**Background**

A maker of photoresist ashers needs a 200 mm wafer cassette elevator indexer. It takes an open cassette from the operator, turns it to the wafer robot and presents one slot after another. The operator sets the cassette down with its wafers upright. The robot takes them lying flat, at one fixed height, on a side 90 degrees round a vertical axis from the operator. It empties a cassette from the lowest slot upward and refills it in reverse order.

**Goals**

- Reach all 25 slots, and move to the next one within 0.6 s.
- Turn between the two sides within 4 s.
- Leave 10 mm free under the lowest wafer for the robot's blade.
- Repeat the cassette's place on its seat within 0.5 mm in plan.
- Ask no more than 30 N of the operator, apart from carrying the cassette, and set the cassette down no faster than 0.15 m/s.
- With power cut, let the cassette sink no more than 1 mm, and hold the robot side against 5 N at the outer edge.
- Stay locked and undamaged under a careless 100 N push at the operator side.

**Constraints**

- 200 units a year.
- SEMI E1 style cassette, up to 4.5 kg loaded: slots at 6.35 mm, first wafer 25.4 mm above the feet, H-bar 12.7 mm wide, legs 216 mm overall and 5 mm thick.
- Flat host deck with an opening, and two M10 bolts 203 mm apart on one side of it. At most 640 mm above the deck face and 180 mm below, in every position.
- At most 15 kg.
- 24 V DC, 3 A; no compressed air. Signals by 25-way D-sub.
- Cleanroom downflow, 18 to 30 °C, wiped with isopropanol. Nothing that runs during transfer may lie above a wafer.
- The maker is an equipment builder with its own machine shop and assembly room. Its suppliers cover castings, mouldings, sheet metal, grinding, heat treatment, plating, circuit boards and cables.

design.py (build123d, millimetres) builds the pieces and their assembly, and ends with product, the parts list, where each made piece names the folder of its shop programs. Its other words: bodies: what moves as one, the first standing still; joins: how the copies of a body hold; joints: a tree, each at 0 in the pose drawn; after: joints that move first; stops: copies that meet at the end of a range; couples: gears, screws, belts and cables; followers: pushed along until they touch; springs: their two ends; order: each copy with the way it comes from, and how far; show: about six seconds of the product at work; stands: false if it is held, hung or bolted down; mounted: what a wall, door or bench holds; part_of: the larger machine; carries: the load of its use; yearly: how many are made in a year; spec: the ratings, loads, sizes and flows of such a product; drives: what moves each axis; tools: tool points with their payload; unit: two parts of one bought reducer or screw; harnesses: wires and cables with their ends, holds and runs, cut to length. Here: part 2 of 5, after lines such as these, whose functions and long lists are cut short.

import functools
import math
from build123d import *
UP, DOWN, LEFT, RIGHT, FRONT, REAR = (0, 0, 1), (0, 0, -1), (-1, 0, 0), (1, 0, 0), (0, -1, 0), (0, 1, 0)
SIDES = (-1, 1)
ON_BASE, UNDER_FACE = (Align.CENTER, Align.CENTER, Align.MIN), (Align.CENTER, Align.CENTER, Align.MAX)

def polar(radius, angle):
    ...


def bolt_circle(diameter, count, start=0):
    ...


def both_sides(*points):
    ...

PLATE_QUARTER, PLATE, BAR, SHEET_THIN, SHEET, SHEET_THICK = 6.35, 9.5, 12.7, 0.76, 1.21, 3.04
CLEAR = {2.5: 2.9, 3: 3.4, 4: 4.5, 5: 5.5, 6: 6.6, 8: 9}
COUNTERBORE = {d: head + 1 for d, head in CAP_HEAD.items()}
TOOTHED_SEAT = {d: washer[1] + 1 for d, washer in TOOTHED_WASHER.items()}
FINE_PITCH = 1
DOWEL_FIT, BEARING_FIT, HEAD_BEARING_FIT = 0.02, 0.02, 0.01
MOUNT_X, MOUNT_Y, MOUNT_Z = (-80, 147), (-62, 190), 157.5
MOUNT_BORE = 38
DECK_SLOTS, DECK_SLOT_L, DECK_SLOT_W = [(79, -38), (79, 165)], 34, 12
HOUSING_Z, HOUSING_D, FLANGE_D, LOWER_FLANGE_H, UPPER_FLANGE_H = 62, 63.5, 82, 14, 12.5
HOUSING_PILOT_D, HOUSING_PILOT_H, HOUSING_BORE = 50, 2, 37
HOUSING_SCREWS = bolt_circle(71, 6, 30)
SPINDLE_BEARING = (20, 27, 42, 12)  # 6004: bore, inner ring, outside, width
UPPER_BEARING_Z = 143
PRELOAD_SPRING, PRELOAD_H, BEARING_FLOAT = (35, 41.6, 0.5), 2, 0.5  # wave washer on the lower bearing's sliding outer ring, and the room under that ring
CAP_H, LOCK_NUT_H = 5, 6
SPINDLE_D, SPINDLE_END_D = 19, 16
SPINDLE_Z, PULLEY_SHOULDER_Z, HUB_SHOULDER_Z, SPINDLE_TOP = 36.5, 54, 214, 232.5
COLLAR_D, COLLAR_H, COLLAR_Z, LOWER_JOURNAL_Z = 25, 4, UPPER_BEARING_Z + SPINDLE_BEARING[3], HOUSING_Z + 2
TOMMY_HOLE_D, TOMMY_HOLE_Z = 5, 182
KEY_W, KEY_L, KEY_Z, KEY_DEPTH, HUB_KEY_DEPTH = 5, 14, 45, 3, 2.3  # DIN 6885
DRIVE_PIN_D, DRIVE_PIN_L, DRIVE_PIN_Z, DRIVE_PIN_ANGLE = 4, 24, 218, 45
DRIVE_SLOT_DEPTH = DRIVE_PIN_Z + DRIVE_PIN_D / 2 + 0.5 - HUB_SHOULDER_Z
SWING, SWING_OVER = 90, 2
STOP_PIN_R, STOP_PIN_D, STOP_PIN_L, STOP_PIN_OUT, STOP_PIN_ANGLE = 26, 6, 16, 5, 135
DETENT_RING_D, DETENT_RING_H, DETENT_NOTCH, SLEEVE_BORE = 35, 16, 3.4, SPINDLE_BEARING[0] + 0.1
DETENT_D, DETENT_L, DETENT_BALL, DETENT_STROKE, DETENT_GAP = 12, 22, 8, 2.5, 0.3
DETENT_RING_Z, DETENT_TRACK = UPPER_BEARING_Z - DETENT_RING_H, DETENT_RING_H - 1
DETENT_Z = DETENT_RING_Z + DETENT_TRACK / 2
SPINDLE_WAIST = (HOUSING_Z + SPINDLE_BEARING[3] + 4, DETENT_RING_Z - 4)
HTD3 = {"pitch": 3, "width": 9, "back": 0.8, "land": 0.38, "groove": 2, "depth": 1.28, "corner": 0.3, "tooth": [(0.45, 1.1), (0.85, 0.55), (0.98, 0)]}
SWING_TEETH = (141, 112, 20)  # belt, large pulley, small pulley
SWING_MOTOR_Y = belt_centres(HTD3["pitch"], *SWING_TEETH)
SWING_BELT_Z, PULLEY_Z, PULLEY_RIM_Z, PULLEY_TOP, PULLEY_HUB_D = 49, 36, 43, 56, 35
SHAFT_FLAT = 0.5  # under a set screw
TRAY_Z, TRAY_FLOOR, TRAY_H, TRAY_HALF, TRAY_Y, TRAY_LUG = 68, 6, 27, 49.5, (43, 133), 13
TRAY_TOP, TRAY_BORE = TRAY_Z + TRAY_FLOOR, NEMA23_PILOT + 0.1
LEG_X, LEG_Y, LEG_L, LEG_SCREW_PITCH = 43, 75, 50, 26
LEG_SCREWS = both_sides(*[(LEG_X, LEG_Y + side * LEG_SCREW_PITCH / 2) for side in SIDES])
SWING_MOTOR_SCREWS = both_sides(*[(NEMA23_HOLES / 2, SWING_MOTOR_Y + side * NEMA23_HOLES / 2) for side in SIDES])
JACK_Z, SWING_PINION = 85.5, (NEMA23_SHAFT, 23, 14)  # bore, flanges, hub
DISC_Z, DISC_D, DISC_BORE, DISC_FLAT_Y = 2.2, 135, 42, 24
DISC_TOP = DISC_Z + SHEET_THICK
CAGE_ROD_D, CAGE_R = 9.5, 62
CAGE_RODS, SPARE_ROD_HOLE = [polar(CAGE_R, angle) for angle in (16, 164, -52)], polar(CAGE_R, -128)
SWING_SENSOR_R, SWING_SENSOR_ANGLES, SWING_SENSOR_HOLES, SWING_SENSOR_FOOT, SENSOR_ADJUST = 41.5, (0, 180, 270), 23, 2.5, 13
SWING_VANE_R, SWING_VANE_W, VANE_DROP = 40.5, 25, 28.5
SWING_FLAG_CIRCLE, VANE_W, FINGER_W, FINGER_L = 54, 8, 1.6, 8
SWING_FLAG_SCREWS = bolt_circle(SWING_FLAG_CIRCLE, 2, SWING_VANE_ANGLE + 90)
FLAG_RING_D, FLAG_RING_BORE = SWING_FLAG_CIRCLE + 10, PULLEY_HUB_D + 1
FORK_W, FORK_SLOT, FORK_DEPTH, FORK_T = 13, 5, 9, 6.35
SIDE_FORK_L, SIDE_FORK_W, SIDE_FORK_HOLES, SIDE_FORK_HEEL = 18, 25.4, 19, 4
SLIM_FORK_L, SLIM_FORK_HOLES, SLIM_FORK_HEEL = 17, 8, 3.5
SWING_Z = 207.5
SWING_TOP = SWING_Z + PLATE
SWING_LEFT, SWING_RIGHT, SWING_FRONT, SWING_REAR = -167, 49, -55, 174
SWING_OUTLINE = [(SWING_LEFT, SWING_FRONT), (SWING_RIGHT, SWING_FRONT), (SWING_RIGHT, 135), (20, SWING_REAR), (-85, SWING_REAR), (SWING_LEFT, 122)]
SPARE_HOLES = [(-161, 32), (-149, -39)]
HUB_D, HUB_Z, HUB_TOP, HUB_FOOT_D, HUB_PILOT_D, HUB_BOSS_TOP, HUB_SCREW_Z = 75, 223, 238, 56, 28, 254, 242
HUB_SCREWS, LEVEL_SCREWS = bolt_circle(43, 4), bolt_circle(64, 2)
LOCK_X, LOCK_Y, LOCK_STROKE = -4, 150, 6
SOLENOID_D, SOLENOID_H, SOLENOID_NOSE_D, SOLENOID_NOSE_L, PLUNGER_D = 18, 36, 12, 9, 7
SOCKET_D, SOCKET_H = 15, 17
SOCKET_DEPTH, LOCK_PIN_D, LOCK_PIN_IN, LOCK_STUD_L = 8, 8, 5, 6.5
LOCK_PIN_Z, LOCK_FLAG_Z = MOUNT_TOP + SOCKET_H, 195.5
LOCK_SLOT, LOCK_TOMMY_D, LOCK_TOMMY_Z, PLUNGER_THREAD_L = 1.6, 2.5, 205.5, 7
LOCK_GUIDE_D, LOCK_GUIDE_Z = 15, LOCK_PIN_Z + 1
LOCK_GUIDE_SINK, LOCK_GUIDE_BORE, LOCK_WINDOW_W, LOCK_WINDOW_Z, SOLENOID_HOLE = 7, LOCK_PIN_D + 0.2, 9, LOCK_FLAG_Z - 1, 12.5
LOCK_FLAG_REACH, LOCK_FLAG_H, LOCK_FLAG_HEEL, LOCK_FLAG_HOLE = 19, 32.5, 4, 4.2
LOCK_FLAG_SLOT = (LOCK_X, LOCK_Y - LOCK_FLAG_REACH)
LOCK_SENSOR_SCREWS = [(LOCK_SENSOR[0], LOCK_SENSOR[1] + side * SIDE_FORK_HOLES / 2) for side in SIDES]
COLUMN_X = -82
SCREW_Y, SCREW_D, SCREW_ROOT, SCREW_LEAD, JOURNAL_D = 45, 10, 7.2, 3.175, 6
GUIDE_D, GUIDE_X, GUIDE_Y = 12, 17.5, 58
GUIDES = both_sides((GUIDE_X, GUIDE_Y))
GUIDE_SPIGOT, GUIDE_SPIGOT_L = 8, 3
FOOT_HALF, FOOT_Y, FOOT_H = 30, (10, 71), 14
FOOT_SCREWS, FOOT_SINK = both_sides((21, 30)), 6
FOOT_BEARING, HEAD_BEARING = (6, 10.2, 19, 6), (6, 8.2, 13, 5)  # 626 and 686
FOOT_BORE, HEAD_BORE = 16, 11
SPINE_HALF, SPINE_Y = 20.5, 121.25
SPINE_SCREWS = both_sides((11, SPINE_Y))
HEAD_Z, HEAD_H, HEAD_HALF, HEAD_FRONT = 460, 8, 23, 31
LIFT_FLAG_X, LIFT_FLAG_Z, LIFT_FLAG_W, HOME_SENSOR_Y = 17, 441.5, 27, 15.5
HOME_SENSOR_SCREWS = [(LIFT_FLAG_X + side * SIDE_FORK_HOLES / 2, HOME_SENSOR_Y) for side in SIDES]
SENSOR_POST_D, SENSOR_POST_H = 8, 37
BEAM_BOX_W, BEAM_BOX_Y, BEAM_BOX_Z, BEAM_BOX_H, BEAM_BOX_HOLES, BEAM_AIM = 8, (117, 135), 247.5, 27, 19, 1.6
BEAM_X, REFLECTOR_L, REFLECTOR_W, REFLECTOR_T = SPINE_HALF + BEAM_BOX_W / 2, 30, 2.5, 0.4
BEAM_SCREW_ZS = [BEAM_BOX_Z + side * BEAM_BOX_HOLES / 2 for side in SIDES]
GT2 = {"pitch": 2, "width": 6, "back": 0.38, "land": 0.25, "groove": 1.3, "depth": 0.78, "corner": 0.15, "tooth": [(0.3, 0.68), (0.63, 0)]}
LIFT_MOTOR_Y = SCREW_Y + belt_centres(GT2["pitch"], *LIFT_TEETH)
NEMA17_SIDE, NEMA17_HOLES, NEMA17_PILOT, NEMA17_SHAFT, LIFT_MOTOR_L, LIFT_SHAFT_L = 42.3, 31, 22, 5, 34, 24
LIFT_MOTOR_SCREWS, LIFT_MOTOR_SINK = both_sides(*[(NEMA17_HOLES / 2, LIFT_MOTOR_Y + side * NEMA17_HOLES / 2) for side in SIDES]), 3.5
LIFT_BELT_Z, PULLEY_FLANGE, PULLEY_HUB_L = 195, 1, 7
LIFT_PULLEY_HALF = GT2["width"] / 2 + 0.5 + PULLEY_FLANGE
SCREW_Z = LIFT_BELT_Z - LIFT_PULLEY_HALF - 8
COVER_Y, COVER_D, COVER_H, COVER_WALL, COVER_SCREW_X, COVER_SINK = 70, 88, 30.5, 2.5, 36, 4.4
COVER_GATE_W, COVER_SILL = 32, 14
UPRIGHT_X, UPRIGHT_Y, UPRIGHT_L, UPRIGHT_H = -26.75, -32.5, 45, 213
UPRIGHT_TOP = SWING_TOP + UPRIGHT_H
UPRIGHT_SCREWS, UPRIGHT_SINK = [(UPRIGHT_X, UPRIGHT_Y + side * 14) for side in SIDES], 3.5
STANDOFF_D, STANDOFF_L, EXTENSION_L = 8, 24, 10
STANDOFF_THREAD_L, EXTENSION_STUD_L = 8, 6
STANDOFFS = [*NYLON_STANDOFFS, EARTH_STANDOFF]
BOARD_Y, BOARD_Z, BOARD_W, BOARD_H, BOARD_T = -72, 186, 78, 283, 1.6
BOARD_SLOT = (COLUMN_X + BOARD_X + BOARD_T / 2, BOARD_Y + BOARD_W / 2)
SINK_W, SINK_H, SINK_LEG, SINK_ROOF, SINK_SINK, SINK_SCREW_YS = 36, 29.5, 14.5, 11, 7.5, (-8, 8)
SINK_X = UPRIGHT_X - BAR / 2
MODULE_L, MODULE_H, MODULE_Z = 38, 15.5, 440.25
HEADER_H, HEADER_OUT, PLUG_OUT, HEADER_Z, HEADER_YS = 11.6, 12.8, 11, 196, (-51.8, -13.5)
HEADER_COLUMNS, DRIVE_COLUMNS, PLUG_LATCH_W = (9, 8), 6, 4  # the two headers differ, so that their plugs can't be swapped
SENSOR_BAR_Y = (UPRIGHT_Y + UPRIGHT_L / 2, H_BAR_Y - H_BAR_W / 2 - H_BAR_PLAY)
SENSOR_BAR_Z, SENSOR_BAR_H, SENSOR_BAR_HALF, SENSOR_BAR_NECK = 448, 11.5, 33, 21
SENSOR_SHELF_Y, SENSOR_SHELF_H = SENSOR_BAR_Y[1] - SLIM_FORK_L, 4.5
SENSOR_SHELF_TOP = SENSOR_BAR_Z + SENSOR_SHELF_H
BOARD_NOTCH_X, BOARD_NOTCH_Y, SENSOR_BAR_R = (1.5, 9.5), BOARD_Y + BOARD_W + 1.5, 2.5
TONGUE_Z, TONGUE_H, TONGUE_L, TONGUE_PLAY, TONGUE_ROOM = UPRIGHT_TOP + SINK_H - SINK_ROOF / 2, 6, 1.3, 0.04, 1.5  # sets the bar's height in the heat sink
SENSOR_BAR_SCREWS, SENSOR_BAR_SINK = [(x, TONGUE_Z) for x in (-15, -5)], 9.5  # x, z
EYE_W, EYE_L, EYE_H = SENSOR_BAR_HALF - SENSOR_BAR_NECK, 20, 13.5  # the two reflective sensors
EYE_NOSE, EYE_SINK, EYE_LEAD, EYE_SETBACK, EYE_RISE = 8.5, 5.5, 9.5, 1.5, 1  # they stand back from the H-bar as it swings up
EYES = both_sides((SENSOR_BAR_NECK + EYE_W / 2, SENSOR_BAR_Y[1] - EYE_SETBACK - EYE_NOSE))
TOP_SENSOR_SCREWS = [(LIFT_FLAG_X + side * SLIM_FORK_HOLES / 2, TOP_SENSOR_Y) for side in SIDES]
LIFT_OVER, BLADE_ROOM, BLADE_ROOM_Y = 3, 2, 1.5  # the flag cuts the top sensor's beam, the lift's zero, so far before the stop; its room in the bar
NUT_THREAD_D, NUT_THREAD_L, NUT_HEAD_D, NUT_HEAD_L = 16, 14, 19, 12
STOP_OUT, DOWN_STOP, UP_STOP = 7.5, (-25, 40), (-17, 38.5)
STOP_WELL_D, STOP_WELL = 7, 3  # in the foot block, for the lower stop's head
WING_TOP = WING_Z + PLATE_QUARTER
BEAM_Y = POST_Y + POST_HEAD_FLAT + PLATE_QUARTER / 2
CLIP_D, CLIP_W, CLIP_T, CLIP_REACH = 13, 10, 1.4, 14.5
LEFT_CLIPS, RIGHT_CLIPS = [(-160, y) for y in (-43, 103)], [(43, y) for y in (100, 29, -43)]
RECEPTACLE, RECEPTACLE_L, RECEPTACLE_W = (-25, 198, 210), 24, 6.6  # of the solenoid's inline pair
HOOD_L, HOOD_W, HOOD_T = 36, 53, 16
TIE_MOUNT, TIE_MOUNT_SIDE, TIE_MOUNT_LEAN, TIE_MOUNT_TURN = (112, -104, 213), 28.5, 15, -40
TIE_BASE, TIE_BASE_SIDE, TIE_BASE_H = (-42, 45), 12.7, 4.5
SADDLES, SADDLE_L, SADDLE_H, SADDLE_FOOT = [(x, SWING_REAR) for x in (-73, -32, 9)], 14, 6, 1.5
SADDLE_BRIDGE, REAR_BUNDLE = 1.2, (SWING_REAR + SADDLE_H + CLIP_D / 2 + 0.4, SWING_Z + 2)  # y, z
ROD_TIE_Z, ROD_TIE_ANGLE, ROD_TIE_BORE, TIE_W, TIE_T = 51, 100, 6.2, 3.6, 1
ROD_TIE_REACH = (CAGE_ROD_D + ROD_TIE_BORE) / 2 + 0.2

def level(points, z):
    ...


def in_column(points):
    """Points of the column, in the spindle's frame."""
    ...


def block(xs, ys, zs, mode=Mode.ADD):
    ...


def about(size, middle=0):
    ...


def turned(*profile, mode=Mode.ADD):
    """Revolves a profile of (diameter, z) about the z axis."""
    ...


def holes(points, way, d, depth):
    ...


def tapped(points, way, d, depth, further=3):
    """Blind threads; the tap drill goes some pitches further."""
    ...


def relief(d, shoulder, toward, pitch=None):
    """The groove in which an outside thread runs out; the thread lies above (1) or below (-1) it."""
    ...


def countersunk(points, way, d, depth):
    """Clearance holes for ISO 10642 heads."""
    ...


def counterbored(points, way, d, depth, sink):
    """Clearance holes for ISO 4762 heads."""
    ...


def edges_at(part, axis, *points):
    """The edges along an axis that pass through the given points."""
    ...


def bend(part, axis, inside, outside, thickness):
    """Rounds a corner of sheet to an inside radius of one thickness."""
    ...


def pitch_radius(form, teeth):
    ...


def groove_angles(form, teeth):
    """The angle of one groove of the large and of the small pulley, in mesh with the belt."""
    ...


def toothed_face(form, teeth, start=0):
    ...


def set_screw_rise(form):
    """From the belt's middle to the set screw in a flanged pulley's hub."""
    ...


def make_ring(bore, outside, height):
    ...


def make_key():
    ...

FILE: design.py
def make_lead_screw():
    """Rolled screw with turned ends; two turns make one cassette slot of 6.35."""
    shoulder, top = SWING_TOP + 2 * FOOT_BEARING[3] - SCREW_Z, HEAD_Z - 1 - SCREW_Z
    turns = int((top - shoulder - 4) / SCREW_LEAD)
    start = top - turns * SCREW_LEAD
    with BuildPart() as turn:
        Cylinder(SCREW_D / 2, SCREW_LEAD, align=ON_BASE)
        with BuildSketch(Plane.XZ, mode=Mode.PRIVATE) as section:
            Polygon((SCREW_ROOT / 2, -0.43), (SCREW_D / 2 + 0.2, -0.85), (SCREW_D / 2 + 0.2, 0.85), (SCREW_ROOT / 2, 0.43), align=None)
        groove = sweep(section.sketch, path=Edge.make_helix(SCREW_LEAD, SCREW_LEAD, SCREW_D / 2), is_frenet=True, mode=Mode.PRIVATE)
        with Locations(*[(0, 0, k * SCREW_LEAD) for k in (-1, 0, 1)]):
            add(groove, mode=Mode.SUBTRACT)
    with BuildPart() as ends:
        turned((0, 0), (JOURNAL_D - 1, 0), (JOURNAL_D, 0.5), (JOURNAL_D, shoulder), (SCREW_D, shoulder), (SCREW_D, start), (0, start))
        block((JOURNAL_D / 2 - SHAFT_FLAT, JOURNAL_D), about(JOURNAL_D), about(5, LIFT_BELT_Z + set_screw_rise(GT2) - SCREW_Z), Mode.SUBTRACT)
        turned((0, top), (JOURNAL_D, top), (JOURNAL_D, top + 6.5), (JOURNAL_D - 1, top + 7), (0, top + 7))
        with Locations((0, 0, start), (0, 0, top - SCREW_LEAD)):
            add(turn.part)
    skin = [face for face in ends.faces() if face.geom_type != GeomType.PLANE or not start + 1 < face.center().Z < top - 1]
    flanks = turn.faces().filter_by(GeomType.PLANE, reverse=True)
    return Solid(Shell(skin + [Pos(0, 0, start + k * SCREW_LEAD) * face for k in range(1, turns - 1) for face in flanks]))


def make_lead_nut():
    with BuildPart() as nut:
        top = NUT_HEAD_L + NUT_THREAD_L
        turned((SCREW_D + 0.1, 0), (NUT_HEAD_D, 0), (NUT_HEAD_D, NUT_HEAD_L), (NUT_THREAD_D, NUT_HEAD_L), (NUT_THREAD_D, top), (SCREW_D + 0.1, top))
        Box(NUT_HEAD_D, 2.5, 2, align=ON_BASE, mode=Mode.SUBTRACT)
    return nut.part


def make_swing_sensor():
    """Slotted optical switch on a flange; the vane passes along y."""
    with BuildPart() as sensor:
        with BuildSketch():
            SlotCenterToCenter(SWING_SENSOR_HOLES, FORK_T)
        extrude(amount=SWING_SENSOR_FOOT)
        Box(FORK_W, FORK_T, 16, align=ON_BASE)
        block(about(FORK_SLOT), about(FORK_T), (16 - FORK_DEPTH, 16), Mode.SUBTRACT)
        holes(both_sides((SWING_SENSOR_HOLES / 2, 0, 0)), DOWN, 3.2, SWING_SENSOR_FOOT)
    return sensor.part


def make_side_sensor():
    """Slotted optical switch that lies on its side, its fork toward +y."""
    tip = SIDE_FORK_L - SIDE_FORK_HEEL
    with BuildPart() as sensor:
        with BuildSketch():
            RectangleRounded(SIDE_FORK_W, 2 * SIDE_FORK_HEEL, 2)
        extrude(amount=FORK_T)
        block(about(FORK_W), (0, tip), (0, FORK_T))
        block(about(FORK_SLOT), (tip - FORK_DEPTH, tip), (0, FORK_T), Mode.SUBTRACT)
        holes(both_sides((SIDE_FORK_HOLES / 2, 0, 0)), DOWN, 3.2, FORK_T)
    return sensor.part


def make_top_sensor():
    """Slotted optical switch without ears; it lies on its side, its fork toward +y."""
    tip = SLIM_FORK_L - SLIM_FORK_HEEL
    with BuildPart() as sensor:
        block(about(FORK_W), (-SLIM_FORK_HEEL, tip), (0, FORK_T))
        block(about(FORK_SLOT), (tip - FORK_DEPTH, tip), (0, FORK_T), Mode.SUBTRACT)
        holes(both_sides((SLIM_FORK_HOLES / 2, 0, 0)), DOWN, 3.2, FORK_T)
    return sensor.part


def reflective_sensor(lens, way):
    """The origin is under its screw; lens is the y and z of the two lenses."""
    with BuildPart() as sensor:
        block(about(EYE_W), (EYE_NOSE - EYE_L, EYE_NOSE), (0, EYE_H))
        fillet(sensor.edges().filter_by(Axis.Z), 0.8)
        counterbored([(0, 0, EYE_H)], UP, 3, EYE_H, EYE_SINK)
        holes(both_sides((2.5, *lens)), way, 3.5, 0.6)
    return sensor.part


def make_wafer_sensor():
    """Looks up, and stops the lift when a wafer that was left in its slot is still 7 above the column."""
    return reflective_sensor((EYE_NOSE - 3.5, EYE_H), UP)


def make_cassette_sensor():
    """Looks to the rear, at the H-bar of a cassette that is seated."""
    return reflective_sensor((EYE_NOSE, WING_TOP + EYE_RISE - SENSOR_SHELF_TOP), REAR)


def make_cradle_sensor():
    """Looks up; x = 0 lies on the spine. Its upper hole is a slot, by which the beam is aimed."""
    with BuildPart() as sensor:
        block((0, BEAM_BOX_W), BEAM_BOX_Y, about(BEAM_BOX_H))
        fillet(sensor.edges().filter_by(Axis.X), 1)
        holes([(BEAM_BOX_W / 2, BEAM_Y, BEAM_BOX_H / 2)], UP, 4, 0.6)
        with BuildSketch(Plane.YZ):
            with Locations((SPINE_Y, -BEAM_BOX_HOLES / 2)):
                Circle(1.6)
            with Locations((SPINE_Y, BEAM_BOX_HOLES / 2)):
                SlotCenterToCenter(BEAM_AIM, 3.2)
        extrude(amount=BEAM_BOX_W, mode=Mode.SUBTRACT)
    return sensor.part


def make_reflector():
    with BuildPart() as strip:
        Box(REFLECTOR_L, REFLECTOR_W, REFLECTOR_T, align=UNDER_FACE)
    return strip.part


def make_standoff():
    return make_ring(3, STANDOFF_D, STANDOFF_L - EXTENSION_L)


def make_standoff_extension():
    tip = EXTENSION_L + EXTENSION_STUD_L
    with BuildPart() as extension:
        turned((0, 0), (STANDOFF_D, 0), (STANDOFF_D, EXTENSION_L - 0.4), (STANDOFF_D - 0.8, EXTENSION_L), (3, EXTENSION_L), (3, tip - 0.3), (2.4, tip), (0, tip))
        holes([(0, 0, 0)], DOWN, 3, STANDOFF_THREAD_L)
    return extension.part


def make_earth_standoff():
    with BuildPart() as standoff:
        Cylinder(STANDOFF_D / 2, STANDOFF_L, align=ON_BASE)
        holes([(0, 0, 0)], DOWN, 3, STANDOFF_THREAD_L)
        holes([(0, 0, STANDOFF_L)], UP, 3, STANDOFF_THREAD_L)
    return standoff.part


def make_driver_module():
    """Potted chopper driver; its cooling face is x = 0."""
    with BuildPart() as module:
        block((0, BAR + STANDOFF_L - SINK_LEG), about(MODULE_L), about(MODULE_H))
        fillet(module.edges().filter_by(Axis.X), 1)
        holes([(0, 0, 0)], LEFT, 3, 7)
    return module.part


def make_header(columns, depth=HEADER_OUT):
    """Shrouded two-row header, 4.2 pitch, standing on z = 0."""
    length = 4.2 * columns + 2.4
    with BuildPart() as header:
        Box(length, HEADER_H, depth, align=ON_BASE)
        block(about(length - 1.6), about(HEADER_H - 2.4), (depth - 9, depth), Mode.SUBTRACT)
        with BuildSketch(Plane.YZ):  # ramp for the plug's latch
            with Locations((HEADER_H / 2, depth - 4)):
                Polygon((0, 0), (0.7, 0), (0.7, 0.6), (0, 3), align=None)
        extrude(amount=PLUG_LATCH_W / 2, both=True)
    return header.part


def make_receptacle(columns):
    """Two-row housing for a cable's end; the wires leave at z = 0."""
    shroud = make_header(columns, RECEPTACLE_L)
    with BuildPart() as receptacle:
        add(shroud)
        with GridLocations(4.2, 4.2, columns, 2):
            Box(3.2, 3.2, 4, mode=Mode.SUBTRACT)
    return receptacle.part


def make_plug(columns):
    """Two-row crimp housing, 4.2 pitch; the wires leave at z = PLUG_OUT."""
    with BuildPart() as plug:
        Box(4.2 * columns + 1.2, 9.6, PLUG_OUT, align=ON_BASE)
        Box(4.2 * columns + 0.8, 9.2, 9, align=UNDER_FACE)
        with BuildSketch(Plane.YZ):  # latch
            Polygon((4.8, 6), (4.8, 4), (7, 4), (7, -4.1), (5.9, -4.1), (5.9, -4.8), (7, -6), (8, -6), (8, 9), (7, 9), (7, 6), align=None)
        extrude(amount=PLUG_LATCH_W / 2, both=True)
        with Locations((0, 0, PLUG_OUT), (0, 0, -9)):
            with GridLocations(4.2, 4.2, columns, 2):
                Box(3.2, 3.2, 4, mode=Mode.SUBTRACT)
    return plug.part


def make_host_hood():
    """The cable leaves at z = 0."""
    with BuildPart() as hood:
        with BuildSketch(Plane.XZ) as outline:
            half = [(HOOD_W / 2, -HOOD_L), (HOOD_W / 2, 7 - HOOD_L), (21, 7 - HOOD_L), (21, -20), (11, -6), (11, 0)]
            Polygon(*half, *[(-x, z) for x, z in half[::-1]], align=None)
            fillet(outline.vertices(), 1.5)
        extrude(amount=HOOD_T / 2, both=True)
        holes(both_sides((23.5, 0, -HOOD_L)), DOWN, 3, 7)
    return hood.part


def make_host_shell():
    """D-sub 25, sockets."""
    with BuildPart() as shell:
        with BuildSketch(Plane.XY.offset(-HOOD_L)):
            RectangleRounded(HOOD_W, 12.5, 1.5)
            with GridLocations(47, 0, 2, 1):
                Circle(1.5, mode=Mode.SUBTRACT)
        extrude(amount=-0.8)
        with BuildSketch(Plane.XY.offset(-HOOD_L)) as nose:
            Trapezoid(39, 7.9, 80)
            fillet(nose.vertices(), 2)
        extrude(amount=-6.8)
        holes([(1.385 * k, 1.42 if k % 2 else -1.42, -HOOD_L - 6.8) for k in range(-12, 13)], DOWN, 1.2, 4)
    return shell.part


def make_tie_mount():
    """Adhesive base; the bundle runs along x through the origin."""
    saddle = -CLIP_D / 2 - 0.3
    with BuildPart() as mount:
        block(about(TIE_MOUNT_SIDE), (saddle - 6, saddle - 3.5), about(TIE_MOUNT_SIDE))
        fillet(mount.edges().filter_by(Axis.Y), 1)
        block(about(11), (saddle - 3.5, saddle), about(11))
        block(about(5.5), (saddle - 3.5, saddle - 1.5), about(11), Mode.SUBTRACT)
    return mount.part


def make_tie_base():
    """Small adhesive base; the bundle runs over it along y."""
    with BuildPart() as base:
        block(about(TIE_BASE_SIDE), about(TIE_BASE_SIDE), (0, 1.5))
        block(about(4), about(7), (1.5, TIE_BASE_H))
        block(about(4), about(3.5), (1.5, TIE_BASE_H - 1.2), Mode.SUBTRACT)
    return base.part


def make_tie_saddle():
    """Screwed base on y = 0; the bundle runs along x, and the tie passes over the screw's head."""
    with BuildPart() as saddle:
        block(about(SADDLE_L), (0, SADDLE_H), about(PLATE))
        fillet(saddle.edges().filter_by(Axis.Y), 1.5)
        block(about(TIE_W + 1), (SADDLE_H - SADDLE_BRIDGE - TIE_T - 0.5, SADDLE_H - SADDLE_BRIDGE), about(PLATE), Mode.SUBTRACT)
        counterbored([(0, SADDLE_H, 0)], REAR, 3, SADDLE_H, SADDLE_H - SADDLE_FOOT)
    return saddle.part


def make_plug_tie():
    """On x = 0: through the middle saddle, round the main harness and the solenoid's receptacle."""
    bridge, back = SWING_REAR + SADDLE_H - SADDLE_BRIDGE, RECEPTACLE[1] + RECEPTACLE_W / 2
    (y, z), (low, high), reach = REAR_BUNDLE, about(HEADER_H, RECEPTACLE[2]), CLIP_D / 2 + 1.5
    with BuildPart() as tie:
        with BuildSketch(Plane.YZ) as band:
            Polygon((bridge, z - reach), (back, low), (back, high), (y, SWING_TOP), (bridge, SWING_TOP), align=None)
            fillet(band.vertices().sort_by(Axis.Y)[0], 5)
            inside = band.face()
            offset(amount=TIE_T)
            add(inside, mode=Mode.SUBTRACT)
        extrude(amount=TIE_W / 2, both=True)
        block(about(TIE_W + 2.4), (back + 0.2, back + 4.5), (high - 6.5, high - 1))  # head
    return tie.part


def make_rod_tie():
    """Round a cage rod at the origin and the harness on +x."""
    with BuildPart() as tie:
        with BuildSketch():
            for more, mode in ((TIE_T, Mode.ADD), (0, Mode.SUBTRACT)):
                rod, bundle = CAGE_ROD_D / 2 + more, ROD_TIE_BORE / 2 + more
                lean = math.degrees(math.acos((rod - bundle) / ROD_TIE_REACH))
                (a, b), (c, d) = polar(rod, lean), polar(bundle, lean)
                with BuildLine():
                    ThreePointArc((a, b), (-rod, 0), (a, -b))
                    Line((a, -b), (ROD_TIE_REACH + c, -d))
                    ThreePointArc((ROD_TIE_REACH + c, -d), (ROD_TIE_REACH + bundle, 0), (ROD_TIE_REACH + c, d))
                    Line((ROD_TIE_REACH + c, d), (a, b))
                make_face(mode=mode)
        extrude(amount=TIE_W / 2, both=True)
        block(about(5.5), (-CAGE_ROD_D / 2 - 4.5, -CAGE_ROD_D / 2 - 0.2), about(TIE_W + 2.4))  # head
    return tie.part


def make_bundle_tie(bore):
    with BuildPart() as tie:
        Cylinder(bore / 2 + TIE_T, TIE_W)
        block((bore / 2 + 0.2, bore / 2 + 4.5), about(5.5), about(TIE_W + 2.4))  # head
        Hole(bore / 2)
    return tie.part


# ---------------------------------------------------------------- swing base

def make_mounting_plate():
    with BuildPart() as plate:
        block(MOUNT_X, MOUNT_Y, (0, PLATE))
        fillet(plate.edges().filter_by(Axis.Z), 2)
        with BuildSketch():
            Circle(MOUNT_BORE / 2)
            with Locations(*DECK_SLOTS):
                SlotOverall(DECK_SLOT_L, DECK_SLOT_W, rotation=90)
        extrude(amount=PLATE, mode=Mode.SUBTRACT)
        holes([(0, 0, 0)], DOWN, HOUSING_PILOT_D, HOUSING_PILOT_H + 0.5)
        countersunk(level(HOUSING_SCREWS + LEG_SCREWS, PLATE), UP, 5, PLATE)
        countersunk(level(CAGE_RODS + [SPARE_ROD_HOLE], PLATE), UP, 4, PLATE)
        holes([(LOCK_X, LOCK_Y, PLATE)], UP, CLEAR[5], PLATE)
    return plate.part


def make_spindle_housing():
    top, upper, outside, width = MOUNT_Z - HOUSING_Z, UPPER_BEARING_Z - HOUSING_Z, *SPINDLE_BEARING[2:]
    pilot, rim, lower = HOUSING_PILOT_D - 0.05, top + HOUSING_PILOT_H, width + PRELOAD_H
    with BuildPart() as housing:
        turned((outside + 1, 0), (FLANGE_D - 1, 0), (FLANGE_D, 0.5), (FLANGE_D, LOWER_FLANGE_H - 0.5), (FLANGE_D - 1, LOWER_FLANGE_H),
               (HOUSING_D, LOWER_FLANGE_H), (HOUSING_D, top - UPPER_FLANGE_H), (FLANGE_D, top - UPPER_FLANGE_H), (FLANGE_D, top),
               (pilot, top), (pilot, rim - 0.5), (pilot - 1, rim), (outside + 1, rim), (outside - BEARING_FIT, rim - 0.5),
               (outside - BEARING_FIT, upper), (HOUSING_BORE, upper), (HOUSING_BORE, lower), (outside, lower), (outside, 0.5))
        holes(level(HOUSING_SCREWS, top), UP, 5, UPPER_FLANGE_H)
        holes(level(HOUSING_SCREWS, 0), DOWN, 4, LOWER_FLANGE_H)
        holes([(0, HOUSING_D / 2, DETENT_Z - HOUSING_Z)], REAR, DETENT_D, HOUSING_D / 2)
    return housing.part


def make_bearing_cap():
    with BuildPart() as cap:
        turned((HOUSING_BORE, 0), (FLANGE_D, 0), (FLANGE_D, CAP_H - 0.5), (FLANGE_D - 1, CAP_H), (HOUSING_BORE, CAP_H))
        holes([(0, 0, CAP_H)], UP, SPINDLE_BEARING[2] + 1, BEARING_FLOAT)
        countersunk(level(HOUSING_SCREWS, 0), DOWN, 4, CAP_H)
        with BuildSketch():  # the slot's ends stop the swing, and its side play is one degree
            with BuildLine(mode=Mode.PRIVATE):
                arc = CenterArc((0, 0), STOP_PIN_R, STOP_PIN_ANGLE - SWING_OVER + 1, SWING + 2 * SWING_OVER - 2)
            SlotArc(arc, STOP_PIN_D + 0.9)
        extrude(amount=CAP_H, mode=Mode.SUBTRACT)
    return cap.part


def make_spindle():
    journal, end = SPINDLE_BEARING[0], SPINDLE_END_D - 0.02
    low, high = SPINDLE_WAIST
    steps = [(0, SPINDLE_Z), (end - 1, SPINDLE_Z), (end, SPINDLE_Z + 0.5), (end, PULLEY_SHOULDER_Z), (journal - 1.4, PULLEY_SHOULDER_Z),
             (journal, PULLEY_SHOULDER_Z + 0.7), (journal, low), (SPINDLE_D, low + 2), (SPINDLE_D, high - 2), (journal, high), (journal, COLLAR_Z),
             (COLLAR_D, COLLAR_Z), (COLLAR_D, COLLAR_Z + COLLAR_H - 0.5), (COLLAR_D - 1, COLLAR_Z + COLLAR_H), (SPINDLE_D, COLLAR_Z + COLLAR_H),
             (SPINDLE_D, HUB_SHOULDER_Z), (end, HUB_SHOULDER_Z), (end, SPINDLE_TOP - 0.5), (end - 1, SPINDLE_TOP), (0, SPINDLE_TOP)]
    with BuildPart() as spindle:
        turned(*[(d, z - SPINDLE_Z) for d, z in steps])
        relief(journal, LOWER_JOURNAL_Z - SPINDLE_Z, -1, FINE_PITCH)
        tapped([(0, 0, 0)], DOWN, 6, 12)
        tapped([(0, 0, SPINDLE_TOP - SPINDLE_Z)], UP, 6, 8, further=2)
        holes([(0, -SPINDLE_D / 2, TOMMY_HOLE_Z - SPINDLE_Z)], FRONT, TOMMY_HOLE_D, SPINDLE_D)
        holes([(*polar(SPINDLE_END_D / 2, DRIVE_PIN_ANGLE), DRIVE_PIN_Z - SPINDLE_Z)], (*polar(1, DRIVE_PIN_ANGLE), 0), DRIVE_PIN_D - DOWEL_FIT, SPINDLE_END_D)
        with Locations(Pos(SPINDLE_END_D / 2 - KEY_DEPTH, 0, KEY_Z - SPINDLE_Z), Rot(0, 0, 180) * Pos(journal / 2 - KEY_DEPTH, 0, DETENT_Z - SPINDLE_Z)):
            add(make_key(), mode=Mode.SUBTRACT)
    return spindle.part


def make_bearing_spacer():
    return make_ring(SLEEVE_BORE, COLLAR_D, DETENT_RING_Z - HOUSING_Z - SPINDLE_BEARING[3])


def make_detent_ring():
    """The keyway lies on +x and the notch on -x. It runs greased, shut in between the sealed bearings."""
    shoulder = SPINDLE_BEARING[1]
    with BuildPart() as ring:
        turned((SLEEVE_BORE, 0), (DETENT_RING_D, 0), (DETENT_RING_D, DETENT_TRACK), (shoulder + 2, DETENT_TRACK), (shoulder, DETENT_RING_H), (SLEEVE_BORE, DETENT_RING_H))
        block((0, SPINDLE_BEARING[0] / 2 + HUB_KEY_DEPTH), about(KEY_W), (0, DETENT_RING_H), Mode.SUBTRACT)
        with BuildSketch():
            with Locations((-DETENT_RING_D / 2, 0)):
                RegularPolygon(DETENT_NOTCH, 4)
        extrude(amount=DETENT_RING_H, mode=Mode.SUBTRACT)
    return ring.part


def make_swing_pulley():
    rim, top, blank = PULLEY_RIM_Z - PULLEY_Z, PULLEY_TOP - PULLEY_Z, 2 * pitch_radius(HTD3, SWING_TEETH[1])
    with BuildPart() as pulley:
        turned((SPINDLE_END_D, 0), (PULLEY_HUB_D, 0), (PULLEY_HUB_D, rim), (blank, rim), (blank, top), (SPINDLE_END_D, top))
        holes([(0, 0, top)], UP, 38, PULLEY_TOP - PULLEY_SHOULDER_Z)  # clears the lock nut
        block((0, SPINDLE_END_D / 2 + HUB_KEY_DEPTH), about(KEY_W), (0, top), Mode.SUBTRACT)
        holes([(*polar(STOP_PIN_R, STOP_PIN_ANGLE), top)], UP, STOP_PIN_D - DOWEL_FIT, top - rim)
        tapped(level(SWING_FLAG_SCREWS, rim), DOWN, 3, 6)
        extrude(toothed_face(HTD3, SWING_TEETH[1], groove_angles(HTD3, SWING_TEETH)[0]), amount=top + 1, both=True, mode=Mode.INTERSECT)
    return pulley.part


def make_swing_flag():
    """The vane hangs from the pulley on +x."""
    inside, outside = about(SHEET, SWING_VANE_R)
    with BuildPart() as flag:
        block((0, outside), about(SWING_VANE_W), (-VANE_DROP, 0))
        block((0, inside), about(SWING_VANE_W), (-VANE_DROP, -SHEET), Mode.SUBTRACT)
        bend(flag, Axis.Y, [(inside, 0, -SHEET)], [(outside, 0, 0)], SHEET)
        block((0, outside), (FINGER_W - SWING_VANE_W / 2, SWING_VANE_W / 2), (-VANE_DROP, FINGER_L - VANE_DROP), Mode.SUBTRACT)
        Cylinder(FLAG_RING_D / 2, SHEET, align=UNDER_FACE)
        holes([(0, 0, 0)], UP, FLAG_RING_BORE, SHEET)
        holes(level(bolt_circle(SWING_FLAG_CIRCLE, 2, 90), 0), UP, CLEAR[3], SHEET)
    return flag.part


def make_motor_leg():
    height, screws = MOUNT_Z - TRAY_TOP, [(0, side * LEG_SCREW_PITCH / 2) for side in SIDES]
    with BuildPart() as leg:
        Box(BAR, LEG_L, height, align=ON_BASE)
        tapped(level(screws, height), UP, 5, 12)
        tapped(level(screws, 0), DOWN, 5, 12)
    return leg.part


def make_motor_tray():
    front, rear = TRAY_Y
    with BuildPart() as tray:
        block(about(2 * TRAY_HALF), TRAY_Y, (0, TRAY_FLOOR))
        block(about(2 * LEG_X - BAR - 0.4), (front, front + TRAY_LUG), (0, TRAY_H))  # front wall, guided between the legs
        for side in SIDES:
            block(about(TRAY_LUG, side * LEG_X), (rear - TRAY_LUG, rear), (0, TRAY_H))
        holes(both_sides((LEG_X, rear, JACK_Z - TRAY_Z)), REAR, 5, TRAY_LUG)
        holes([(0, SWING_MOTOR_Y, 0)], DOWN, TRAY_BORE, TRAY_FLOOR)  # NEMA 23 face
        holes(level(SWING_MOTOR_SCREWS, 0), DOWN, 4, TRAY_FLOOR)
        with BuildSketch():  # slots for the belt's tension
            with Locations(*LEG_SCREWS):
                SlotCenterToCenter(4, CLEAR[5], rotation=90)
        extrude(amount=TRAY_FLOOR, mode=Mode.SUBTRACT)
    return tray.part


def make_cage_rod():
    height = MOUNT_Z - DISC_TOP
    with BuildPart() as rod:
        Cylinder(CAGE_ROD_D / 2, height, align=ON_BASE)
        chamfer(rod.edges().filter_by(GeomType.CIRCLE), 0.4)
        tapped([(0, 0, height)], UP, 4, 12)
        tapped([(0, 0, 0)], DOWN, 4, 12)
    return rod.part


def make_sensor_disc():
    with BuildPart() as disc:
        with BuildSketch() as outline:
            Circle(DISC_D / 2)
            with Locations((0, DISC_FLAT_Y)):
                Rectangle(DISC_D, DISC_D, align=(Align.CENTER, Align.MIN), mode=Mode.SUBTRACT)
            fillet(outline.vertices().group_by(Axis.Y)[-1], 4)
            Circle(DISC_BORE / 2, mode=Mode.SUBTRACT)
            with Locations(*CAGE_RODS):
                Circle(CLEAR[4] / 2, mode=Mode.SUBTRACT)
            with BuildLine(mode=Mode.PRIVATE):
                arcs = [CenterArc((0, 0), SWING_SENSOR_R + side * SWING_SENSOR_HOLES / 2, angle - SENSOR_ADJUST, 2 * SENSOR_ADJUST)
                        for angle in SWING_SENSOR_ANGLES for side in SIDES]
            for arc in arcs:
                SlotArc(arc, CLEAR[3], mode=Mode.SUBTRACT)
        extrude(amount=SHEET_THICK)
    return disc.part


def make_lock_socket():
    """Knurled, to be held while its screw is tightened."""
    bore = LOCK_PIN_D + 0.1
    with BuildPart() as socket:
        turned((5, 0), (SOCKET_D, 0), (SOCKET_D, SOCKET_H - 0.8), (SOCKET_D - 1.6, SOCKET_H), (bore + 1.6, SOCKET_H), (bore, SOCKET_H - 0.8),
               (bore, SOCKET_H - SOCKET_DEPTH), (5, SOCKET_H - SOCKET_DEPTH))
    return socket.part


# ---------------------------------------------------------------- swing plate, hub and lock

def make_hub():
    pilot = HUB_PILOT_D - 0.04
    steps = [(SPINDLE_END_D + 0.6, HUB_SHOULDER_Z), (pilot - 1, HUB_SHOULDER_Z), (pilot, HUB_SHOULDER_Z + 0.5), (pilot, SWING_TOP), (HUB_FOOT_D, SWING_TOP),
             (HUB_FOOT_D, HUB_Z), (HUB_D - 1, HUB_Z), (HUB_D, HUB_Z + 0.5), (HUB_D, HUB_TOP - 0.5), (HUB_D - 1, HUB_TOP), (SPINDLE_D, HUB_TOP),
             (SPINDLE_D, HUB_BOSS_TOP - 0.8), (SPINDLE_D - 1.6, HUB_BOSS_TOP), (COUNTERBORE[6], HUB_BOSS_TOP), (COUNTERBORE[6], HUB_SCREW_Z), (CLEAR[6], HUB_SCREW_Z),
             (CLEAR[6], SPINDLE_TOP + 1), (SPINDLE_END_D, SPINDLE_TOP + 1), (SPINDLE_END_D, HUB_SHOULDER_Z + 0.3)]
    top = HUB_TOP - HUB_SHOULDER_Z
    with BuildPart() as hub:
        turned(*[(d, z - HUB_SHOULDER_Z) for d, z in steps])
        holes(level(HUB_SCREWS, top), UP, CLEAR[8], top)
        holes(level(LEVEL_SCREWS, top), UP, 5, top)
        with BuildSketch():  # takes the drive pin
            SlotOverall(HUB_PILOT_D + 6, DRIVE_PIN_D + 0.02, rotation=DRIVE_PIN_ANGLE)
        extrude(amount=DRIVE_SLOT_DEPTH, mode=Mode.SUBTRACT)
    return hub.part

def make_swing_plate():
    with BuildPart() as plate:
        with BuildSketch() as outline:
            Polygon(*SWING_OUTLINE, align=None)
            fillet(outline.vertices(), 3)
            with Locations(BOARD_SLOT):  # the board passes through
                SlotOverall(BOARD_W + 6, 8, rotation=90, mode=Mode.SUBTRACT)
            with Locations((COLUMN_X, LIFT_MOTOR_Y)):  # NEMA 17 face, slotted for the belt's tension
                SlotCenterToCenter(2, NEMA17_PILOT + 0.2, rotation=90, mode=Mode.SUBTRACT)
            with Locations(*in_column(LIFT_MOTOR_SCREWS)):
                SlotCenterToCenter(2, CLEAR[3], rotation=90, mode=Mode.SUBTRACT)
        extrude(amount=PLATE)
        with BuildSketch():
            with Locations(*in_column(LIFT_MOTOR_SCREWS)):
                SlotCenterToCenter(2, COUNTERBORE[3], rotation=90)
        extrude(amount=LIFT_MOTOR_SINK, mode=Mode.SUBTRACT)
        holes([(0, 0, PLATE)], UP, HUB_PILOT_D, PLATE)
        holes([(COLUMN_X, SCREW_Y, PLATE)], UP, FOOT_BORE, PLATE)
        holes([(LOCK_X, LOCK_Y, PLATE)], UP, SOLENOID_HOLE, PLATE)
        holes([(LOCK_X, LOCK_Y, 0)], DOWN, LOCK_GUIDE_D, LOCK_GUIDE_SINK)
        with BuildSketch():  # guides the lock's flag
            with Locations(LOCK_FLAG_SLOT):
                SlotOverall(VANE_W + 4, 3.4)
        extrude(amount=PLATE, mode=Mode.SUBTRACT)
        holes(level(HUB_SCREWS, PLATE), UP, 8, PLATE)
        holes(level(LEFT_CLIPS + RIGHT_CLIPS + SPARE_HOLES + in_column(FOOT_SCREWS + both_sides((COVER_SCREW_X, COVER_Y))), PLATE), UP, 4, PLATE)
        holes(level(LOCK_SENSOR_SCREWS, PLATE), UP, 3, PLATE)
        countersunk(level(in_column(GUIDES + SPINE_SCREWS), 0), DOWN, 5, PLATE)
        for d, depth in ((CLEAR[5], PLATE), (TOOTHED_SEAT[5], UPRIGHT_SINK)):
            holes(level(in_column(UPRIGHT_SCREWS), 0), DOWN, d, depth)
        tapped(level(SADDLES, PLATE / 2), REAR, 3, 8)
    return plate.part


def lock_window():
    with BuildSketch(Plane.XZ, mode=Mode.PRIVATE) as window:
        with Locations((0, LOCK_WINDOW_Z - LOCK_GUIDE_Z)):
            RectangleRounded(LOCK_WINDOW_W, SWING_Z - LOCK_WINDOW_Z, 2, align=(Align.CENTER, Align.MIN))
    return window.sketch.face()


def make_lock_guide():
    """The solenoid's nut. Its bore takes the pin's side load off the plunger, and the flag leaves by the window."""
    outside, top, sill = LOCK_GUIDE_D - 0.03, SWING_Z + LOCK_GUIDE_SINK - LOCK_GUIDE_Z, LOCK_WINDOW_Z - LOCK_GUIDE_Z
    with BuildPart() as guide:
        Cylinder(outside / 2, top, align=ON_BASE)
        chamfer(guide.edges().filter_by(GeomType.CIRCLE), 0.4)
        for d, depth in ((LOCK_GUIDE_BORE, top), (SOLENOID_NOSE_D - FINE_PITCH, top - sill), (SOLENOID_NOSE_D, LOCK_GUIDE_SINK + 1.5)):
            holes([(0, 0, top)], UP, d, depth)
        extrude(lock_window(), amount=outside, dir=FRONT, mode=Mode.SUBTRACT)
        # A bar through here holds the guide while the solenoid is tightened
        holes([(0, outside / 2, LOCK_TOMMY_Z - LOCK_GUIDE_Z)], REAR, LOCK_TOMMY_D, outside / 2)
    return guide.part


def make_lock_pin():
    top = LOCK_FLAG_Z - LOCK_PIN_Z
    with BuildPart() as pin:
        turned((0, -LOCK_PIN_IN), (LOCK_PIN_D - 2, -LOCK_PIN_IN), (LOCK_PIN_D, 2 - LOCK_PIN_IN), (LOCK_PIN_D, top),
               (4, top), (4, top + LOCK_STUD_L - 0.5), (3, top + LOCK_STUD_L), (0, top + LOCK_STUD_L))
        relief(4, top + SHEET_THIN, 1)
        block(about(LOCK_PIN_D), about(LOCK_SLOT), (-LOCK_PIN_IN, LOCK_SLOT - LOCK_PIN_IN), Mode.SUBTRACT)  # for a screwdriver
    return pin.part


def make_lock_flag():
    outside, inside = about(SHEET_THIN, -LOCK_FLAG_REACH)
    with BuildPart() as flag:
        block(about(VANE_W), (outside, LOCK_FLAG_HEEL), (0, SHEET_THIN))
        block(about(VANE_W), (outside, inside), (0, LOCK_FLAG_H))
        bend(flag, Axis.X, [(0, inside, SHEET_THIN)], [(0, outside, 0)], SHEET_THIN)
        fillet(flag.edges().filter_by(Axis.Z).group_by(Axis.Y)[-1], LOCK_FLAG_HEEL - 1)
        holes([(0, 0, 0)], DOWN, LOCK_FLAG_HOLE, SHEET_THIN)
    return flag.part


def make_sensor_block():
    with BuildPart() as riser:
        block((-21.5, SIDE_FORK_HEEL), about(SIDE_FORK_W), (0, BAR))
        fillet(riser.edges().filter_by(Axis.Z), 2)
        holes([(0, side * SIDE_FORK_HOLES / 2, 0) for side in SIDES], DOWN, CLEAR[3], BAR)
    return riser.part


# ---------------------------------------------------------------- lift column

def make_foot_block():
    outside, width = FOOT_BEARING[2:]
    with BuildPart() as foot:
        block(about(2 * FOOT_HALF), FOOT_Y, (0, FOOT_H))
        fillet(foot.edges().filter_by(Axis.Z), 2)
        holes([(0, SCREW_Y, 0)], DOWN, FOOT_BORE, FOOT_H)
        holes([(0, SCREW_Y, 0)], DOWN, outside, 2 * width)  # clamps the screw's two bearings on the plate
        holes(level(GUIDES, 0), DOWN, GUIDE_D, FOOT_H)
        for d, depth in ((CLEAR[4], FOOT_H), (TOOTHED_SEAT[4], FOOT_SINK)):
            holes(level(FOOT_SCREWS, FOOT_H), UP, d, depth)
        tapped(level(HOME_SENSOR_SCREWS, FOOT_H), UP, 3, 8)
        holes([(*DOWN_STOP, FOOT_H)], UP, STOP_WELL_D, STOP_WELL)
    return foot.part


def make_guide_rod():
    shoulder, spigot = HEAD_Z - SWING_TOP, GUIDE_SPIGOT - 0.03
    top = shoulder + GUIDE_SPIGOT_L
    with BuildPart() as rod:
        turned((0, 0), (GUIDE_D - 1, 0), (GUIDE_D, 0.5), (GUIDE_D, shoulder - 0.5), (GUIDE_D - 1, shoulder), (spigot, shoulder),
               (spigot, top - 0.4), (spigot - 0.8, top), (0, top))
        tapped([(0, 0, 0)], DOWN, 5, 12)
        tapped([(0, 0, top)], UP, 4, 13)
    return rod.part


def make_spine():
    height, screws = HEAD_Z - SWING_TOP, [(x, 0) for x, y in SPINE_SCREWS]
    with BuildPart() as spine:
        Box(2 * SPINE_HALF, PLATE, height, align=ON_BASE)
        tapped(level(screws, 0), DOWN, 5, 12)
        tapped(level(screws, height), UP, 4, 10)
        tapped([(SPINE_HALF, 0, z - SWING_TOP) for z in BEAM_SCREW_ZS], RIGHT, 3, 6)
    return spine.part


def make_top_block():
    with BuildPart() as head:
        block(about(2 * HEAD_HALF), (HEAD_FRONT, SPINE_Y + PLATE / 2), (0, HEAD_H))
        holes([(0, SCREW_Y, 0)], DOWN, HEAD_BORE, HEAD_H)
        holes([(0, SCREW_Y, 0)], DOWN, HEAD_BEARING[2] - HEAD_BEARING_FIT, HEAD_BEARING[3])
        holes(level(GUIDES, 0), DOWN, GUIDE_SPIGOT, GUIDE_SPIGOT_L + 0.2)
        countersunk(level(GUIDES + SPINE_SCREWS, HEAD_H), UP, 4, HEAD_H)
    return head.part


def make_sensor_bar():
    """Reaches round the board's rear edge, with a shelf for a reflective sensor at each end."""
    (front, rear), (near, far) = SENSOR_BAR_Y, BOARD_NOTCH_X
    with BuildPart() as bar:
        block(about(2 * SENSOR_BAR_HALF), (SENSOR_SHELF_Y, rear), (0, SENSOR_SHELF_H))
        block(BOARD_NOTCH_X, (front, BOARD_NOTCH_Y), (0, SENSOR_SHELF_H), Mode.SUBTRACT)
        block((-SENSOR_BAR_NECK, near), SENSOR_BAR_Y, (0, SENSOR_BAR_H))  # foot
        block(about(2 * SENSOR_BAR_NECK), (BOARD_NOTCH_Y, rear), (0, SENSOR_BAR_H))  # rib
        fillet(edges_at(bar, Axis.Z, (near, BOARD_NOTCH_Y, 0), (far, BOARD_NOTCH_Y, 0), (-SENSOR_BAR_NECK, SENSOR_SHELF_Y, 0)), SENSOR_BAR_R)
        block((-SENSOR_BAR_NECK, near), (front - TONGUE_L, front), about(TONGUE_H - TONGUE_PLAY, TONGUE_Z - SENSOR_BAR_Z))
        with BuildSketch():  # room for the flag's blade
            with Locations((LIFT_FLAG_X, rear)):
                SlotOverall(2 * (rear - BLADE_ROOM_Y), FORK_SLOT, rotation=90)
        extrude(amount=BLADE_ROOM, mode=Mode.SUBTRACT)
        counterbored([(x, rear, z - SENSOR_BAR_Z) for x, z in SENSOR_BAR_SCREWS], REAR, 3, rear - front + TONGUE_L, SENSOR_BAR_SINK)
        holes(level(TOP_SENSOR_SCREWS + EYES, 0), DOWN, 3, SENSOR_SHELF_H)
    return bar.part


def make_sensor_post():
    return make_ring(CLEAR[3], SENSOR_POST_D, SENSOR_POST_H)


def make_pulley_spacer():
    return make_ring(JOURNAL_D + 0.1, 9, SWING_TOP - LIFT_BELT_Z - LIFT_PULLEY_HALF - PULLEY_HUB_L)


def make_belt_cover():
    """At two thirds of the swing both screws lie beyond the mounting plate; the cover then drops 9 and slides off, the pulleys passing through its gate."""
    screws = both_sides((COVER_SCREW_X, 0))
    with BuildPart() as cover:
        Cylinder(COVER_D / 2, COVER_H, align=ON_BASE)
        fillet(cover.edges().sort_by(Axis.Z)[0], 2)
        with BuildSketch(Plane.XY.offset(COVER_WALL)) as pocket:
            Circle(COVER_D / 2 - COVER_WALL)
            with Locations(*both_sides((COVER_D / 2, 0))):
                Circle(COVER_D / 2 - COVER_SCREW_X + 6.5, mode=Mode.SUBTRACT)
            fillet([v for v in pocket.vertices() if abs(v.X) > COVER_SCREW_X - 5 and abs(v.Y) > 1], 7)
        extrude(amount=COVER_H, mode=Mode.SUBTRACT)
        block(about(COVER_GATE_W), (-COVER_D / 2, 0), (COVER_SILL, COVER_H), Mode.SUBTRACT)
        counterbored(level(screws, 0), DOWN, 4, COVER_H, COVER_SINK)
    return cover.part


def make_upright():
    screws = [(0, y - UPRIGHT_Y) for x, y in UPRIGHT_SCREWS]
    with BuildPart() as upright:
        Box(BAR, UPRIGHT_L, UPRIGHT_H, align=ON_BASE)
        tapped(level(screws, 0), DOWN, 5, 12)
        tapped([(0, y, UPRIGHT_H) for y in SINK_SCREW_YS], UP, 4, 10)
        holes([(BAR / 2, y - UPRIGHT_Y, z - SWING_TOP) for y, z in STANDOFFS], RIGHT, CLEAR[3], BAR)
    return upright.part


def make_heat_sink():
    with BuildPart() as sink:
        block((0, SINK_W), about(UPRIGHT_L), (0, SINK_H))
        block((SINK_LEG, SINK_W), about(UPRIGHT_L), (0, SINK_H - SINK_ROOF), Mode.SUBTRACT)
        counterbored([(BAR / 2, y, SINK_H) for y in SINK_SCREW_YS], UP, 4, SINK_H, SINK_SINK)
        holes([(0, 0, MODULE_Z - UPRIGHT_TOP)], LEFT, CLEAR[3], SINK_LEG)
        block((0, SINK_W), (UPRIGHT_L / 2 - TONGUE_ROOM, UPRIGHT_L / 2), about(TONGUE_H, TONGUE_Z - UPRIGHT_TOP), Mode.SUBTRACT)  # for the sensor bar's tongue
        tapped([(x - SINK_X, UPRIGHT_L / 2 - TONGUE_ROOM, z - UPRIGHT_TOP) for x, z in SENSOR_BAR_SCREWS], REAR, 3, 7)
    return sink.part


def make_control_board():
    """x runs from the front edge to the rear, y from the lower edge up; the parts stand on +z."""
    with BuildPart() as board:
        block((0, BOARD_W), (0, BOARD_H), (0, BOARD_T))
        holes([(y - BOARD_Y, z - BOARD_Z, 0) for y, z in STANDOFFS], DOWN, 3.2, BOARD_T)
    return board.part
